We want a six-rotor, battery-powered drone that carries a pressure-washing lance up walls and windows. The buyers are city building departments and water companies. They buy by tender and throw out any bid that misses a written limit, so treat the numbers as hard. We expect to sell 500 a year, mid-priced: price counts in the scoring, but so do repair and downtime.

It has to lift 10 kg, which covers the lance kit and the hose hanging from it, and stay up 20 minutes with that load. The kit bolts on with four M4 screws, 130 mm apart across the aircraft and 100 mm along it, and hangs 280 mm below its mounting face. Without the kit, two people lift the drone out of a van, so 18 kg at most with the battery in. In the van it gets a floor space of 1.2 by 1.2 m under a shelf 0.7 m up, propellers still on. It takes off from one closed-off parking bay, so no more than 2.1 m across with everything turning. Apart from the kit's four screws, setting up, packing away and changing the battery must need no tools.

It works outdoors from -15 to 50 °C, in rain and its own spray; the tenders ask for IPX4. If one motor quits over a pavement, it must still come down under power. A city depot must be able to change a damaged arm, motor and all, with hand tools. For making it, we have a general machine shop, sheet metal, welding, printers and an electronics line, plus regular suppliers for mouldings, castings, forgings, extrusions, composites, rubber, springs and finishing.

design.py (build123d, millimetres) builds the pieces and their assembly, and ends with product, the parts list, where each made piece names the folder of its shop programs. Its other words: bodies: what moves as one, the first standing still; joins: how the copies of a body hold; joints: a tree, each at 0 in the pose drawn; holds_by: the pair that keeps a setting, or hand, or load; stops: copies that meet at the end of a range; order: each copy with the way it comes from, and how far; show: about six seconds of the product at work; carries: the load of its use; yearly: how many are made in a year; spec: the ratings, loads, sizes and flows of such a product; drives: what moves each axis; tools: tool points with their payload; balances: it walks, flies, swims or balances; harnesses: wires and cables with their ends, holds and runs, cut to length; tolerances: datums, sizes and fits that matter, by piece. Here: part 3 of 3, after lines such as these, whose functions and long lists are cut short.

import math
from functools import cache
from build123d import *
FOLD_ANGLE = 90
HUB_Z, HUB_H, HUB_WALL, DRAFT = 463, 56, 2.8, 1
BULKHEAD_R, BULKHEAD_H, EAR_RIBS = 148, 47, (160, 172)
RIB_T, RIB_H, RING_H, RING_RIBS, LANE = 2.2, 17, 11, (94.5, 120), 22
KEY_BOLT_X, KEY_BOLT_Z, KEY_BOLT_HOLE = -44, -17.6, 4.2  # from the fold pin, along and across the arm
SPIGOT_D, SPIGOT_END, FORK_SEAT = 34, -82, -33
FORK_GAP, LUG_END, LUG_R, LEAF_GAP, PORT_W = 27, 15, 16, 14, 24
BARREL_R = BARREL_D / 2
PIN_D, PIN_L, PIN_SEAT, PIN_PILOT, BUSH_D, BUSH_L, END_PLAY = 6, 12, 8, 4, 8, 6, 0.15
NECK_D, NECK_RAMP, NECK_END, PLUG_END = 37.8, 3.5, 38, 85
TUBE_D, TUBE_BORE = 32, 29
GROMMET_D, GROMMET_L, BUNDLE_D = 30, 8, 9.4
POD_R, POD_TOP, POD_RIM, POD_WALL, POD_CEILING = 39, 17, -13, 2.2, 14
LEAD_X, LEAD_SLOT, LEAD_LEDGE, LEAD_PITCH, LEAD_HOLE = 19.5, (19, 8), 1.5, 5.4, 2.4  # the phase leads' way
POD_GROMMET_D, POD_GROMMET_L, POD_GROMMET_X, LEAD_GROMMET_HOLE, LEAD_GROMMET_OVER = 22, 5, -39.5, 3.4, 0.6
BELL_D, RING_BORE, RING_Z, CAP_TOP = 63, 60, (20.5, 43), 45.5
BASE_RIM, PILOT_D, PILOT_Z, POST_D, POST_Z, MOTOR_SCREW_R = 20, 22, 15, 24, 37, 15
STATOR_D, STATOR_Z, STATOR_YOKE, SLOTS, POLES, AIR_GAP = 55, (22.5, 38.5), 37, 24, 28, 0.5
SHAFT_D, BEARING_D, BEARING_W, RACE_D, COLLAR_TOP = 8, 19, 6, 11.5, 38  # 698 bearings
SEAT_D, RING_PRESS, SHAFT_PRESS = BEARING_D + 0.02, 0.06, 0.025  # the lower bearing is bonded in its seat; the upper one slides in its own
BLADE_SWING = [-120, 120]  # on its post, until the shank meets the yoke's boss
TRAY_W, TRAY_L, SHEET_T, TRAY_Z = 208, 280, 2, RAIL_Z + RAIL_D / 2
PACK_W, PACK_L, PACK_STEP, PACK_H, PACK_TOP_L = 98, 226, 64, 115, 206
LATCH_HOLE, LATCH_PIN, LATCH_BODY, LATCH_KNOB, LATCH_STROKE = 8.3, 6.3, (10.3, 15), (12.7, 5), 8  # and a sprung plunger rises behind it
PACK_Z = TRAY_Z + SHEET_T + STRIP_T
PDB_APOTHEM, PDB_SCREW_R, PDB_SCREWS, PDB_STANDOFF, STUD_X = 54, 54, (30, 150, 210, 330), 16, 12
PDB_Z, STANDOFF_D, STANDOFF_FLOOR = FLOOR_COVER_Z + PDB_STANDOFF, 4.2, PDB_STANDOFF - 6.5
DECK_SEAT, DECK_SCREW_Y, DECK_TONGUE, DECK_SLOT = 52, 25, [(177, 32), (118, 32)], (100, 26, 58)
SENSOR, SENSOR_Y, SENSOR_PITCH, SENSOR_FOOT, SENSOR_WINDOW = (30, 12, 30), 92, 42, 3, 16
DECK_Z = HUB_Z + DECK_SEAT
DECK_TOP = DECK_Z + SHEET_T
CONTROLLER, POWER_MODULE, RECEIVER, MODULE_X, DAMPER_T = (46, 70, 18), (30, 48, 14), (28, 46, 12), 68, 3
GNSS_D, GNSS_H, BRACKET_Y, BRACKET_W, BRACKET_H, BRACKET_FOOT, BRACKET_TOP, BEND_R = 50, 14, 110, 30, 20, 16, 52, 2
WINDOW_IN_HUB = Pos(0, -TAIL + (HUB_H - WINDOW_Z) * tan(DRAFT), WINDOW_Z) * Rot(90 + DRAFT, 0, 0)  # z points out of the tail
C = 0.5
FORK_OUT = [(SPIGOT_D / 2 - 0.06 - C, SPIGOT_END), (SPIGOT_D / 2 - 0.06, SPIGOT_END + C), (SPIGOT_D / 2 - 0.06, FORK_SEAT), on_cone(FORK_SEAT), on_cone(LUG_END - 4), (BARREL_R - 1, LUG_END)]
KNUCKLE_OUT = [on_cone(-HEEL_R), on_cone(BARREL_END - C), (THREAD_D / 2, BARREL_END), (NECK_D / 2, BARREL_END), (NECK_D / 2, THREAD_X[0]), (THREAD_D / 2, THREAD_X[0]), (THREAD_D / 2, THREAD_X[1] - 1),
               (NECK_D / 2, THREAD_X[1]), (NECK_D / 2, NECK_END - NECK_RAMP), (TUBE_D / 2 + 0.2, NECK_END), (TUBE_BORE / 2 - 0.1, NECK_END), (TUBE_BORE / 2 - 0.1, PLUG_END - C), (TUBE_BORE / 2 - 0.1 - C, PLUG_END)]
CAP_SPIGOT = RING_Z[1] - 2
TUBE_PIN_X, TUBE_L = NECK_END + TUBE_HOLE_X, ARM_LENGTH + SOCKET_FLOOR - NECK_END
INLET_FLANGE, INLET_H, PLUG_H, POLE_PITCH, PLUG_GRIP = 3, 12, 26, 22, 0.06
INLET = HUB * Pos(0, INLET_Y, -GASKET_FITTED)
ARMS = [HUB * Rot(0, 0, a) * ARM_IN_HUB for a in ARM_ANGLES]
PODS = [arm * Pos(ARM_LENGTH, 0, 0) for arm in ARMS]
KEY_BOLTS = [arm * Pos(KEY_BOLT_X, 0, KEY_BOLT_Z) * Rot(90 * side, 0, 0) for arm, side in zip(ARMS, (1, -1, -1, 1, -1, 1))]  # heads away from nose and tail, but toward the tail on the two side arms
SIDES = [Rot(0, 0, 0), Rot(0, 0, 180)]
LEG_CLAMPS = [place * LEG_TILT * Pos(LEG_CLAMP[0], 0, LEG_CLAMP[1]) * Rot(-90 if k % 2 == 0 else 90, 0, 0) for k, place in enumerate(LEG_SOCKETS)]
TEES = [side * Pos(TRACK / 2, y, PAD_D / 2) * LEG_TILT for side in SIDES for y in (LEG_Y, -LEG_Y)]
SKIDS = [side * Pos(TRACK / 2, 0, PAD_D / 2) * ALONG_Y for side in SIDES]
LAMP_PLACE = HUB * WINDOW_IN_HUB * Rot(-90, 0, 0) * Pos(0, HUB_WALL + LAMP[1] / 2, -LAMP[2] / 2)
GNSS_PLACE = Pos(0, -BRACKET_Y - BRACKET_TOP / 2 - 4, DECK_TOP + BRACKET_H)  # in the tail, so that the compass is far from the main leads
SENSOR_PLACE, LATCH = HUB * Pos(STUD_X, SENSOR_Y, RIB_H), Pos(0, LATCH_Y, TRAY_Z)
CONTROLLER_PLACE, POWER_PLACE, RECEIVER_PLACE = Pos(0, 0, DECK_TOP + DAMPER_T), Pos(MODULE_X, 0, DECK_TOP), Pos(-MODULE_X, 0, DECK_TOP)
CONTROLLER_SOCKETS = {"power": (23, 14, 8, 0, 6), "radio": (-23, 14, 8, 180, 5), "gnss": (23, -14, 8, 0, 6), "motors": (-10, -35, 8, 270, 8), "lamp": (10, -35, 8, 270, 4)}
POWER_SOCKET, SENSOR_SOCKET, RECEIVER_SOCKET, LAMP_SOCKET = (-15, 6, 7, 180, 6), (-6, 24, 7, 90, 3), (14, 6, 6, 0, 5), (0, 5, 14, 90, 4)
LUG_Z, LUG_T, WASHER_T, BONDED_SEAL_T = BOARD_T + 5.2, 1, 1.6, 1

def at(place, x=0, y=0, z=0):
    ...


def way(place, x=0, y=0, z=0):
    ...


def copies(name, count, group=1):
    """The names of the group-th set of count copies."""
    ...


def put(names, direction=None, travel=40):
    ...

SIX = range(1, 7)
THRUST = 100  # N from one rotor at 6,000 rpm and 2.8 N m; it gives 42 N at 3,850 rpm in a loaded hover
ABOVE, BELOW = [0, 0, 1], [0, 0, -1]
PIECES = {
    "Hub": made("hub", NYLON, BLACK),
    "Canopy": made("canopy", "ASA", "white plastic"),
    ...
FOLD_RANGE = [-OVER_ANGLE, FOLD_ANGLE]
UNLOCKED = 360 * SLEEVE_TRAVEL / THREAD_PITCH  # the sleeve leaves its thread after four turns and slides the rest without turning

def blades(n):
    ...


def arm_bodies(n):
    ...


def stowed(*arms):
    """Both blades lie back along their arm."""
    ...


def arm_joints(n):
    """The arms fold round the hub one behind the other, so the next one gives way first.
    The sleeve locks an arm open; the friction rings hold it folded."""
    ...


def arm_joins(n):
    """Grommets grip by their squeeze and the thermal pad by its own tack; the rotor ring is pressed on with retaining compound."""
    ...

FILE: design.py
def arm_steps(n):
    arm = ARMS[n - 1]
    up, down, out, inward, side = way(arm, z=1), way(arm, z=-1), way(arm, x=1), way(arm, x=-1), way(arm, y=1)
    of = lambda name, count=1: copies(name, count, n)
    lower, upper = zip(of("Bearing outer ring", 2), of("Bearing inner ring", 2))
    return [
        {"group": f"bell {n}", "steps": [put(of("Bell cap")), put(of("Motor shaft"), down), put(of("Rotor ring"), down), put(of("Rotor magnets"), down)]},
        {"group": f"motor {n}", "steps": [put(of("Motor base")), put(list(lower), down), put(of("Bearing spacer") + of("Bearing wave washer"), up), put(list(upper), up), put(of("Stator") + of("Stator winding"), up),
                                          put(of("Lead grommet") + of("Motor O-ring"), down), put(f"@bell {n}", up), put(of("Shaft washer"), down), put(of("Shaft screw, thread lock"), down)]},
        {"group": f"drive {n}", "steps": [put(of("Motor pod")), put(f"@motor {n}", up), put(of("Motor screw, thread lock", 4), down, 50), put(of("Thermal pad"), down),
                                          put(of("Speed controller"), down), put(of("Controller screw", 3), down), put(of("Pod grommet"), inward, 65)]},
        {"group": f"knuckle {n}", "steps": [put(of("Arm knuckle")), *[put(c, d) for c, d in zip(of("Fold friction ring", 2), (up, down))], put(of("Arm tube"), out, 60), put(of("Tube pin"), down)]},
        {"group": f"boom {n}", "steps": [put(of("Hinge fork")), *[put(c, d) for c, d in zip(of("Fold bush", 2), (up, down))], put(of("Sleeve O-ring"), out, 50), put(f"@knuckle {n}", out, 50),
                                         *[put(c, d) for c, d in zip(of("Fold pin", 2), (up, down))], put(of("Lock sleeve"), out, 430),
                                         put(f"@drive {n}", out, 70), put(of("Pod key screw, thread lock"), up), put(of("Pod clamp screw", 2), side)]},
        put(f"@boom {n}", out, 70), put(of("Key bolt"), way(KEY_BOLTS[n - 1], z=1), 80), {"put": of("Key nut"), "path": [way(KEY_BOLTS[n - 1], z=-7.5), way(arm, x=20)]},
        {"put": of("Root grommet"), "path": [way(arm, x=-18), [0, 0, 60]]},
        {"group": f"cover {n}", "steps": [put(of("Pod cover")), put(of("Pod breather vent"), up)]},
        put(of("Pod gasket"), down), put(f"@cover {n}", down), put(of("Pod cover screw", 4), down)]


def propeller_steps(n):
    up = way(ARMS[n - 1], z=1)
    return [{"group": f"propeller {n}", "steps": [put(f"Blade yoke-{n}"), put(copies("Friction washer", 2, n), up), put(blades(n), up), put(copies("Wave washer", 2, n), up),
                                                  put(f"Yoke plate-{n}", up), put([*copies("Yoke bolt, thread lock", 2, n), f"Plate screw, thread lock-{n}"], up)]},
            put(f"@propeller {n}", up), put(copies("Propeller screw, thread lock", 4, n), up)]


def leg_steps(n):
    fore, aft, tee = way(SKIDS[n - 1], z=1), way(SKIDS[n - 1], z=-1), TEES[2 * n - 1]
    return [{"group": f"leg {n}", "steps": [put(f"Skid-{n}"), *[put(c, d, 180) for c, d in zip(copies("Skid tee", 2, n), (fore, aft))], put(copies("Strut", 2, n), way(tee, z=1)),
                                            put(copies("Tee screw", 4, n), way(tee, x=1)), put(copies("Tee nut", 4, n), way(tee, x=-1)), *[put(c, d, 130) for c, d in zip(copies("Skid pad", 2, n), (fore, aft))]]},
            put(f"@leg {n}", way(tee, z=-1), 50),
            *[put(f"{name}-{k}", way(LEG_CLAMPS[k - 1], z=s), 20) for k in (2 * n - 1, 2 * n) for name, s in (("Thumb screw", 1), ("Leg clamp nut", -1))]]


INSERTS_M3, INSERTS_M4, LIMITERS, DOWELS = copies("Insert M3", 16), copies("Insert M4", 28), copies("Compression limiter", 8), copies("Deck dowel", 12)
ORDER = [
    put("Hub-1"), put(INSERTS_M3[:8] + INSERTS_M4[16:], ABOVE, 80), put(INSERTS_M3[8:] + INSERTS_M4[:16] + LIMITERS, BELOW), put(DOWELS, ABOVE),
    put("Lamp window-1", way(WINDOW_IN_HUB, z=1)), {"put": ["Tail lamp-1"], "path": [[0, 3, 0], [0, 0, 60]]},
    {"group": "floor", "steps": [put("Floor cover-1"), put(copies("Standoff", 4), BELOW), put(["Breather vent-1", "Floor gasket-1"], ABOVE),
                                 {"group": "terminals", "steps": [put("Distribution board-1"), put(copies("Terminal washer", 2), BELOW), put(copies("Terminal screw", 2), BELOW), put(copies("Terminal nut", 2), ABOVE)]},
                                 put("@terminals", ABOVE), put(copies("Board screw", 4), ABOVE)]},
    put("@floor", BELOW, 50), put(copies("Floor screw", 6), BELOW), put("Current sensor-1", ABOVE, 50), put(copies("Sensor screw", 2), ABOVE, 60),
    put("Socket gasket-1", BELOW), put("Battery socket-1", BELOW), put(copies("Socket screw", 2), BELOW), put(copies("Terminal lock nut", 2), ABOVE, 60),
    put(copies("Leg socket", 4), BELOW), put(copies("Leg socket screw", 16), BELOW, 70),
    {"group": "bay", "steps": [put("Battery tray-1"), put(copies("Payload nut", 4), ABOVE), put(copies("Guide stud", 6), BELOW), put(["Latch body-1", "Latch plunger-1"], BELOW),
                               put(copies("Slide strip", 2) + copies("Battery guide", 3), ABOVE), put(copies("Guide nut", 6), ABOVE),
                               *[step for n in (1, 2) for step in (
                                   {"group": f"rail {n}", "steps": [put(f"Rail-{n}"), *[put(c, way(SIDES[n - 1], y=s), 60) for c, s in zip(copies("Hanger", 2, n), (1, -1))], put(copies("Rail set screw", 2, n), BELOW)]},
                                   put(f"@rail {n}", way(SIDES[n - 1], x=1)))],
                               put(copies("Tray screw", 6), ABOVE), put(copies("Tray nut", 6), BELOW)]},
    put("@bay", BELOW, 70), put(copies("Sealing washer", 8), ABOVE, 90), put(copies("Hanger screw", 8), ABOVE, 90),
    *leg_steps(1), *leg_steps(2),
    *[step for n in SIX for step in arm_steps(n)],
    {"group": "avionics", "steps": [put("Deck-1"), put(copies("Edge trim", 2), ABOVE), put(["Controller damper-1", "Power module-1", "Receiver-1", "Antenna bracket-1"], ABOVE), put(["Flight controller-1"], ABOVE), put("GNSS module-1", ABOVE),
                                    put(copies("Bracket screw", 2), ABOVE, 60), put(copies("Bracket nut", 2), BELOW)]},
    put("@avionics", ABOVE), put(copies("Deck screw", 12), ABOVE),
    put("Canopy gasket-1", ABOVE, 70), put("Canopy-1", ABOVE, 70), put(copies("Canopy sealing washer", 6), ABOVE), put(copies("Canopy screw", 6), ABOVE),
    {**put("Battery-1", [0, -1, 0], 330), "aside": {"Latch plunger-1": [0, 0, -LATCH_STROKE]}}, {"put": copies("Battery strap", 2), "in_place": "threaded"}, put("Battery plug-1", BELOW, 20),
    *[step for n in SIX for step in propeller_steps(n)],
]


# Supply and signals:
#   VBAT 44.4 V (50.4 full): pack (BMS, 250 A fuse) > 250 A plug, which isolates the aircraft > 4 AWG main lead > M6 studs J20, J21 of the distribution board
#   It carries 80 A in a loaded hover, 114 A with all motors at rated torque, and 246 A for the ten seconds that the controllers allow at their limit of 41 A each
#   Current: Hall sensor round the red main lead > "Current signal" > power module > flight controller, which counts the charge and limits the lasting draw
#   Rotor n, 13 A hovering, 19 A rated and 41 A at the controller's limit (the motor's own peak is 48 A): 30 A time-lag fuse F1n > XT60 Jn > harness "Arm n" > speed controller n > "Phases n" > stator n; sensorless, so no encoder or brake
#   Throttle n: flight controller > "Motor signals" > J7 > J1n > harness "Arm n"; a controller stops its motor when this signal ends, and the stop switch is on the radio
#   Avionics: VBAT > 2 A fuse F1 > J8 > "Module feed" > power module, 5.3 V 3 A > "Controller supply" > flight controller > receiver, GNSS module and tail lamp
def socket_end(copy, place, socket):
    x, y, z, angle, pins = socket
    mouth = place * Pos(x, y, z) * Rot(0, 0, angle)
    return {"on": copy, "by": f"JST GH {pins}", "at": at(mouth), "out": way(mouth, x=1), "row": way(mouth, y=1)}


def lead_end(copy, where, out, row, pitch, by="lead"):
    return {"on": copy, "by": by, "at": where, "out": out, "row": row, "pitch": pitch}


def board_end(ref):
    return {"board": "Distribution board-1", "ref": ref}


def signal_lead(name, a, b, route, nets, **holds):
    """nets: (name, pin, colour, amps)."""
    return {"name": name, "after": "Deck screw-1", "ends": {"a": a, "b": b}, "holds": holds, "runs": [["a", *route, "b"]],
            "wires": [[net, f"a.{pin}", f"b.{pin}", f"AWG26 {colour} silicone", amps] for net, pin, colour, amps in nets]}


def arm_harnesses(n):
    """The harness is soldered to the drive on the bench, and its plugs are drawn through tube and hinge as the pod goes on; the split grommets follow."""
    arm, pod, esc = ARMS[n - 1], PODS[n - 1], f"Speed controller-{n}"
    inward, in_hub = way(pod, x=-1), {"after": f"Root grommet-{n}"}
    return [{"name": f"Arm {n}", "after": f"Controller screw-{3 * n}",
             "ends": {"power": {**board_end(f"J{n}"), **in_hub}, "signal": {**board_end(f"J1{n}"), **in_hub},
                      "supply": {"board": esc, "ref": "J1", "out": inward}, "throttle": {"board": esc, "ref": "J2", "out": inward}},
             "holds": {"root": {"by": f"Root grommet-{n}", "at": at(arm, SPIGOT_END + 1 + GROMMET_L / 2), "along": way(arm, x=1), **in_hub},
                       "pod": {"by": f"Pod grommet-{n}", "at": at(pod, POD_GROMMET_X), "along": way(arm, x=1), "after": f"Pod grommet-{n}"}},
             "runs": [["power", 90, "root"], ["signal", 105, "root"], {"via": ["root", 473, "pod"], "cover": "braid"}, ["pod", 27, "supply"], ["pod", 29, "throttle"]],
             "wires": [[f"VARM{n}>VIN", "power.2", "supply.1", "AWG12 red silicone", 24], ["GND", "power.1", "supply.2", "AWG12 black silicone", 24],
                       [f"PWM{n}>PWM", "signal.1", "throttle.1", "AWG26 white silicone", 0.01], [f"SGND{n}>GND", "signal.2", "throttle.2", "AWG26 black silicone", 0.02]]},
            {"name": f"Phases {n}", "after": f"Speed controller-{n}",
             "ends": {"motor": lead_end(f"Stator winding-{n}", at(pod, LEAD_X, 0, STATOR_Z[0] - 2), way(pod, z=-1), way(pod, y=1), LEAD_PITCH), "bridge": {"board": esc, "ref": "J3", "out": way(pod, z=1)}},
             "runs": [["motor", 10.1, "bridge"]],  # straight through the board's plated holes, soldered from below
             "wires": [[net, f"motor.{k}", f"bridge.{k}", f"AWG14 {colour} silicone", 28] for k, (net, colour) in enumerate(zip("UVW", ("blue", "yellow", "orange")), 1)]}]


def main_lead(net, side, colour):
    return {"name": f"Main lead {colour}", "after": "Socket screw-1",
            "ends": {"socket": {"on": "Battery socket-1", "by": "solder", "at": at(INLET, side * POLE_PITCH / 2, 0, INLET_H), "out": ABOVE},
                     "stud": {"on": f"Terminal nut-{1 if side > 0 else 2}", "by": "ring M6", "at": [side * STUD_X, 0, PDB_Z + LUG_Z], "out": [0, 1, 0], "row": ABOVE}},
            "runs": [["socket", 149, [side * STUD_X, SENSOR_Y, HUB_Z + RIB_H + SENSOR[2] / 2], "stud"]], "wires": [[net, "socket.1", "stud.1", f"AWG4 {colour} silicone", 114]]}


SUPPLY = [("5V", 1, "red", 0.2)]
HARNESSES = [
    *[harness for n in SIX for harness in arm_harnesses(n)], main_lead("VBAT", 1, "red"), main_lead("GND", -1, "black"),
    {"name": "Battery lead",
     "ends": {"pack": lead_end("Battery-1", [0, PACK_L / 2, PACK_Z + PACK_STEP / 2], [0, 1, 0], [-1, 0, 0], POLE_PITCH),
              "plug": lead_end("Battery plug-1", at(INLET, z=-INLET_FLANGE - PLUG_H), BELOW, [-1, 0, 0], POLE_PITCH, "solder")},
     "runs": [["pack", 78, "plug"]], "wires": [["VBAT", "pack.1", "plug.1", "AWG4 red silicone", 114], ["GND", "pack.2", "plug.2", "AWG4 black silicone", 114]]},
    signal_lead("Module feed", board_end("J8"), lead_end("Power module-1", at(POWER_PLACE, -6, -POWER_MODULE[1] / 2, 7), [0, -1, 0], [1, 0, 0], 2.5), [115, [38, -DECK_SLOT[2], DECK_Z]], [("VAUX", 1, "red", 0.4), ("GND", 2, "black", 0.4)]),

    signal_lead("Current signal", lead_end("Current sensor-1", at(SENSOR_PLACE, 9, -SENSOR[1] / 2, SENSOR[2] - 5), [0, -1, 0], [1, 0, 0], 1.5), socket_end("Power module-1", POWER_PLACE, SENSOR_SOCKET),
                [80, [34, DECK_SLOT[2], DECK_Z]], [("5V", 1, "red", 0.02), ("AMPS", 2, "white", 0.01), ("GND", 3, "black", 0.02)]),
    signal_lead("Controller supply", socket_end("Power module-1", POWER_PLACE, POWER_SOCKET), socket_end("Flight controller-1", CONTROLLER_PLACE, CONTROLLER_SOCKETS["power"]), [26],
                [("5V", 1, "red", 0.6), ("5V", 2, "red", 0.6), ("AMPS", 3, "white", 0.01), ("VOLTS", 4, "yellow", 0.01), ("GND", 5, "black", 0.6), ("GND", 6, "black", 0.6)]),
    signal_lead("Radio", socket_end("Flight controller-1", CONTROLLER_PLACE, CONTROLLER_SOCKETS["radio"]), socket_end("Receiver-1", RECEIVER_PLACE, RECEIVER_SOCKET), [27],
                [*SUPPLY, ("SBUS", 2, "white", 0.01), ("TX", 3, "yellow", 0.01), ("RX", 4, "green", 0.01), ("GND", 5, "black", 0.2)]),
    signal_lead("GNSS", socket_end("Flight controller-1", CONTROLLER_PLACE, CONTROLLER_SOCKETS["gnss"]), lead_end("GNSS module-1", at(GNSS_PLACE, GNSS_D / 2, 0, 4), [1, 0, 0], [0, 1, 0], 1.2), [95, [44, -40, DECK_TOP + 12], "tape", 70, [44, -122, DECK_TOP + 16]],
                [*SUPPLY, ("GNSS TX", 2, "yellow", 0.01), ("GNSS RX", 3, "green", 0.01), ("SCL", 4, "blue", 0.01), ("SDA", 5, "white", 0.01), ("GND", 6, "black", 0.2)],
                tape={"by": "tape", "on": "Deck-1", "at": [44, -92, DECK_TOP + 1.7], "along": [0, -1, 0]}),
    signal_lead("Motor signals", socket_end("Flight controller-1", CONTROLLER_PLACE, CONTROLLER_SOCKETS["motors"]), board_end("J7"), [80, [-10, -DECK_SLOT[2], DECK_Z]],
                [*[(f"M{n}", n, "white", 0.01) for n in SIX], ("GND", 8, "black", 0.06)]),
    signal_lead("Lamp", socket_end("Flight controller-1", CONTROLLER_PLACE, CONTROLLER_SOCKETS["lamp"]), socket_end("Tail lamp-1", LAMP_PLACE, LAMP_SOCKET), [62, "tape", 103, [4, -168, HUB_Z + BULKHEAD_H + 6]],
                [*SUPPLY, ("SCL", 2, "blue", 0.01), ("SDA", 3, "white", 0.01), ("GND", 4, "black", 0.2)],
                tape={"by": "tape", "on": "Deck-1", "at": [24, -92, DECK_TOP + 1.5], "along": [0, -1, 0]}),
]


def all_six(joint, value):
    return {f"{joint} {n}": value for n in SIX}


def spun(turns):
    return {f"rotor {n}": 360 * turns * (1 if n % 2 else -1) for n in SIX}


product = {
    "name": "Hexacopter cleaning drone",
    "yearly": 500,
    "pieces": PIECES,
    "bodies": {"frame": ["Hub-1"], "latch": ["Latch plunger-1"], **{name: members for n in SIX for name, members in arm_bodies(n).items()}},
    "joins": [*[join for n in SIX for join in arm_joins(n)],
              *[[c, "Hub-1", "glue"] for c in copies("Hinge fork", 6)],  # epoxy takes the arm's twist and seals the socket; the key bolt clocks the fork; an arm comes off at its fold pins
              *[[c, "Hub-1", "press"] for c in INSERTS_M3 + INSERTS_M4 + LIMITERS + DOWELS],  # the inserts are knurled, and melted in
              *[[c, "Distribution board-1", "solder"] for c in copies("Terminal nut", 2)],  # so the current needs no pressure through the laminate
              *[[c, "Floor cover-1", "press"] for c in copies("Standoff", 4)],  # clinched, as the payload nuts are: the sheet flows into their grooves
              *[[c, "Battery tray-1", "press"] for c in [*copies("Payload nut", 4), *copies("Guide stud", 6), "Latch body-1"]],
              *[[c, "Battery tray-1", "glue"] for c in copies("Slide strip", 2)],
              *[[f"{a}-1", f"{b}-1", "glue"] for a, b in (("Breather vent", "Floor cover"), ("Lamp window", "Hub"), ("Tail lamp", "Hub"), ("Canopy gasket", "Hub"), ("Controller damper", "Deck"), ("Flight controller", "Controller damper"),
                                                          ("Power module", "Deck"), ("Receiver", "Deck"), ("GNSS module", "Antenna bracket"))],
              *[join for k in range(1, 5) for join in ([f"Leg socket-{k}", f"Strut-{k}", "clamp"], [f"Skid tee-{k}", f"Strut-{k}", "clamp"],
                                                       [f"Skid tee-{k}", f"Skid-{(k + 1) // 2}", "glue"], [f"Skid pad-{k}", f"Skid-{(k + 1) // 2}", "press"])],
              *[[c, other, "tie"] for c in copies("Battery strap", 2) for other in ("Battery-1", "Battery tray-1")],  # drawn tight through a buckle
              ["Battery plug-1", "Battery socket-1", "press"]],  # held by its sprung contacts, and pulled by hand
    "joints": [*[joint for n in SIX for joint in arm_joints(n)],
               {"name": "battery latch", "type": "slide", "on": "frame", "moves": "latch", "at": at(LATCH), "axis": BELOW, "range": [0, LATCH_STROKE], "holds_by": ["Latch body-1", "Latch plunger-1"]}],
    "stops": [{"joint": f"fold {n}", "at": angle, "between": [f"Arm knuckle-{n}", f"Hinge fork-{n}"]} for n in SIX for angle in FOLD_RANGE] + [
        {"joint": f"blade {n}{side}", "at": angle, "between": [blade, f"Blade yoke-{n}"]} for n in SIX for side, blade in zip("ab", blades(n)) for angle in BLADE_SWING],
    "drives": [{"joint": f"rotor {n}", "by": [f"Stator-{n}", f"Rotor magnets-{n}"], "rated": 1.5, "peak": 2.6, "speed": 36000, "brake": False} for n in SIX],  # the motor's peak is 3 N m, and the controller's 41 A limit leaves 2.6
    "tools": [{"on": "Battery tray-1", "at": [0, 0, TRAY_Z], "payload_kg": 10}],
    "carries": [{"on": ["Battery tray-1"], "newtons": 98}],
    "balances": True,
    "tolerances": {"Rotor ring": {"features": [{"at": [RING_BORE / 2, 0, CAP_SPIGOT], "size": "JS7"}]},
                   "Bell cap": {"features": [{"at": [(RING_BORE + RING_PRESS) / 2, 0, CAP_SPIGOT + 1], "size": "js7"}, {"at": [SHAFT_D / 2, 0, CAP_SPIGOT], "size": "JS7"}]},
                   "Motor shaft": {"features": [{"at": [(SHAFT_D + SHAFT_PRESS) / 2, 0, CAP_SPIGOT], "size": "js6"}, {"at": [SHAFT_D / 2, 0, STATOR_Z[0]], "size": "h6"}]},
                   "Motor base": {"features": [{"at": [SEAT_D / 2, 0, z], "size": "JS6"} for z in (PILOT_Z + BEARING_W / 2, POST_Z - BEARING_W / 2)]},
                   "Hinge fork": {"datums": [[FORK_SEAT, 0, BARREL_R], [KEY_BOLT_X, 0, FORK_OUT[2][0]]], "features": [{"at": [0, 0, s * (FORK_GAP + BUSH_L) / 2], "size": "H7", "position": 0.05} for s in (1, -1)]},
                   "Arm knuckle": {"datums": [[NECK_END, 0, TUBE_D / 2 - C], [TUBE_PIN_X, 0, KNUCKLE_OUT[-2][0]]], "features": [{"at": [0, 0, s * (PIN_SEAT + 2)], "size": "H7", "position": 0.05} for s in (1, -1)]},
                   "together": [["Hub", "Deck"]]},
    "order": ORDER,
    "harnesses": HARNESSES,
    "show": [{"move": spun(2), "seconds": 1}, {"move": spun(12), "seconds": 2.5, "steady": True}, {"move": {**stowed(*SIX), **all_six("lock", UNLOCKED)}, "seconds": 1},
             {"move": all_six("fold", FOLD_ANGLE), "seconds": 1.2}, {"move": all_six("fold", 0), "seconds": 1.2}, {"move": {**dict.fromkeys(stowed(*SIX), 0), **all_six("lock", 0)}, "seconds": 0.8}],
    "spec": {"grams": 15600, "volts": 44.4, "watts": 3550, "run_hours": 0.33, "celsius": [-15, 50], "rpm": 6000, "use": "outdoor, wet",
             "loads": [{"on": "Motor pod-6", "newtons": THRUST, "way": way(PODS[5], z=1), "at": at(PODS[5], z=POD_TOP)}]},
}
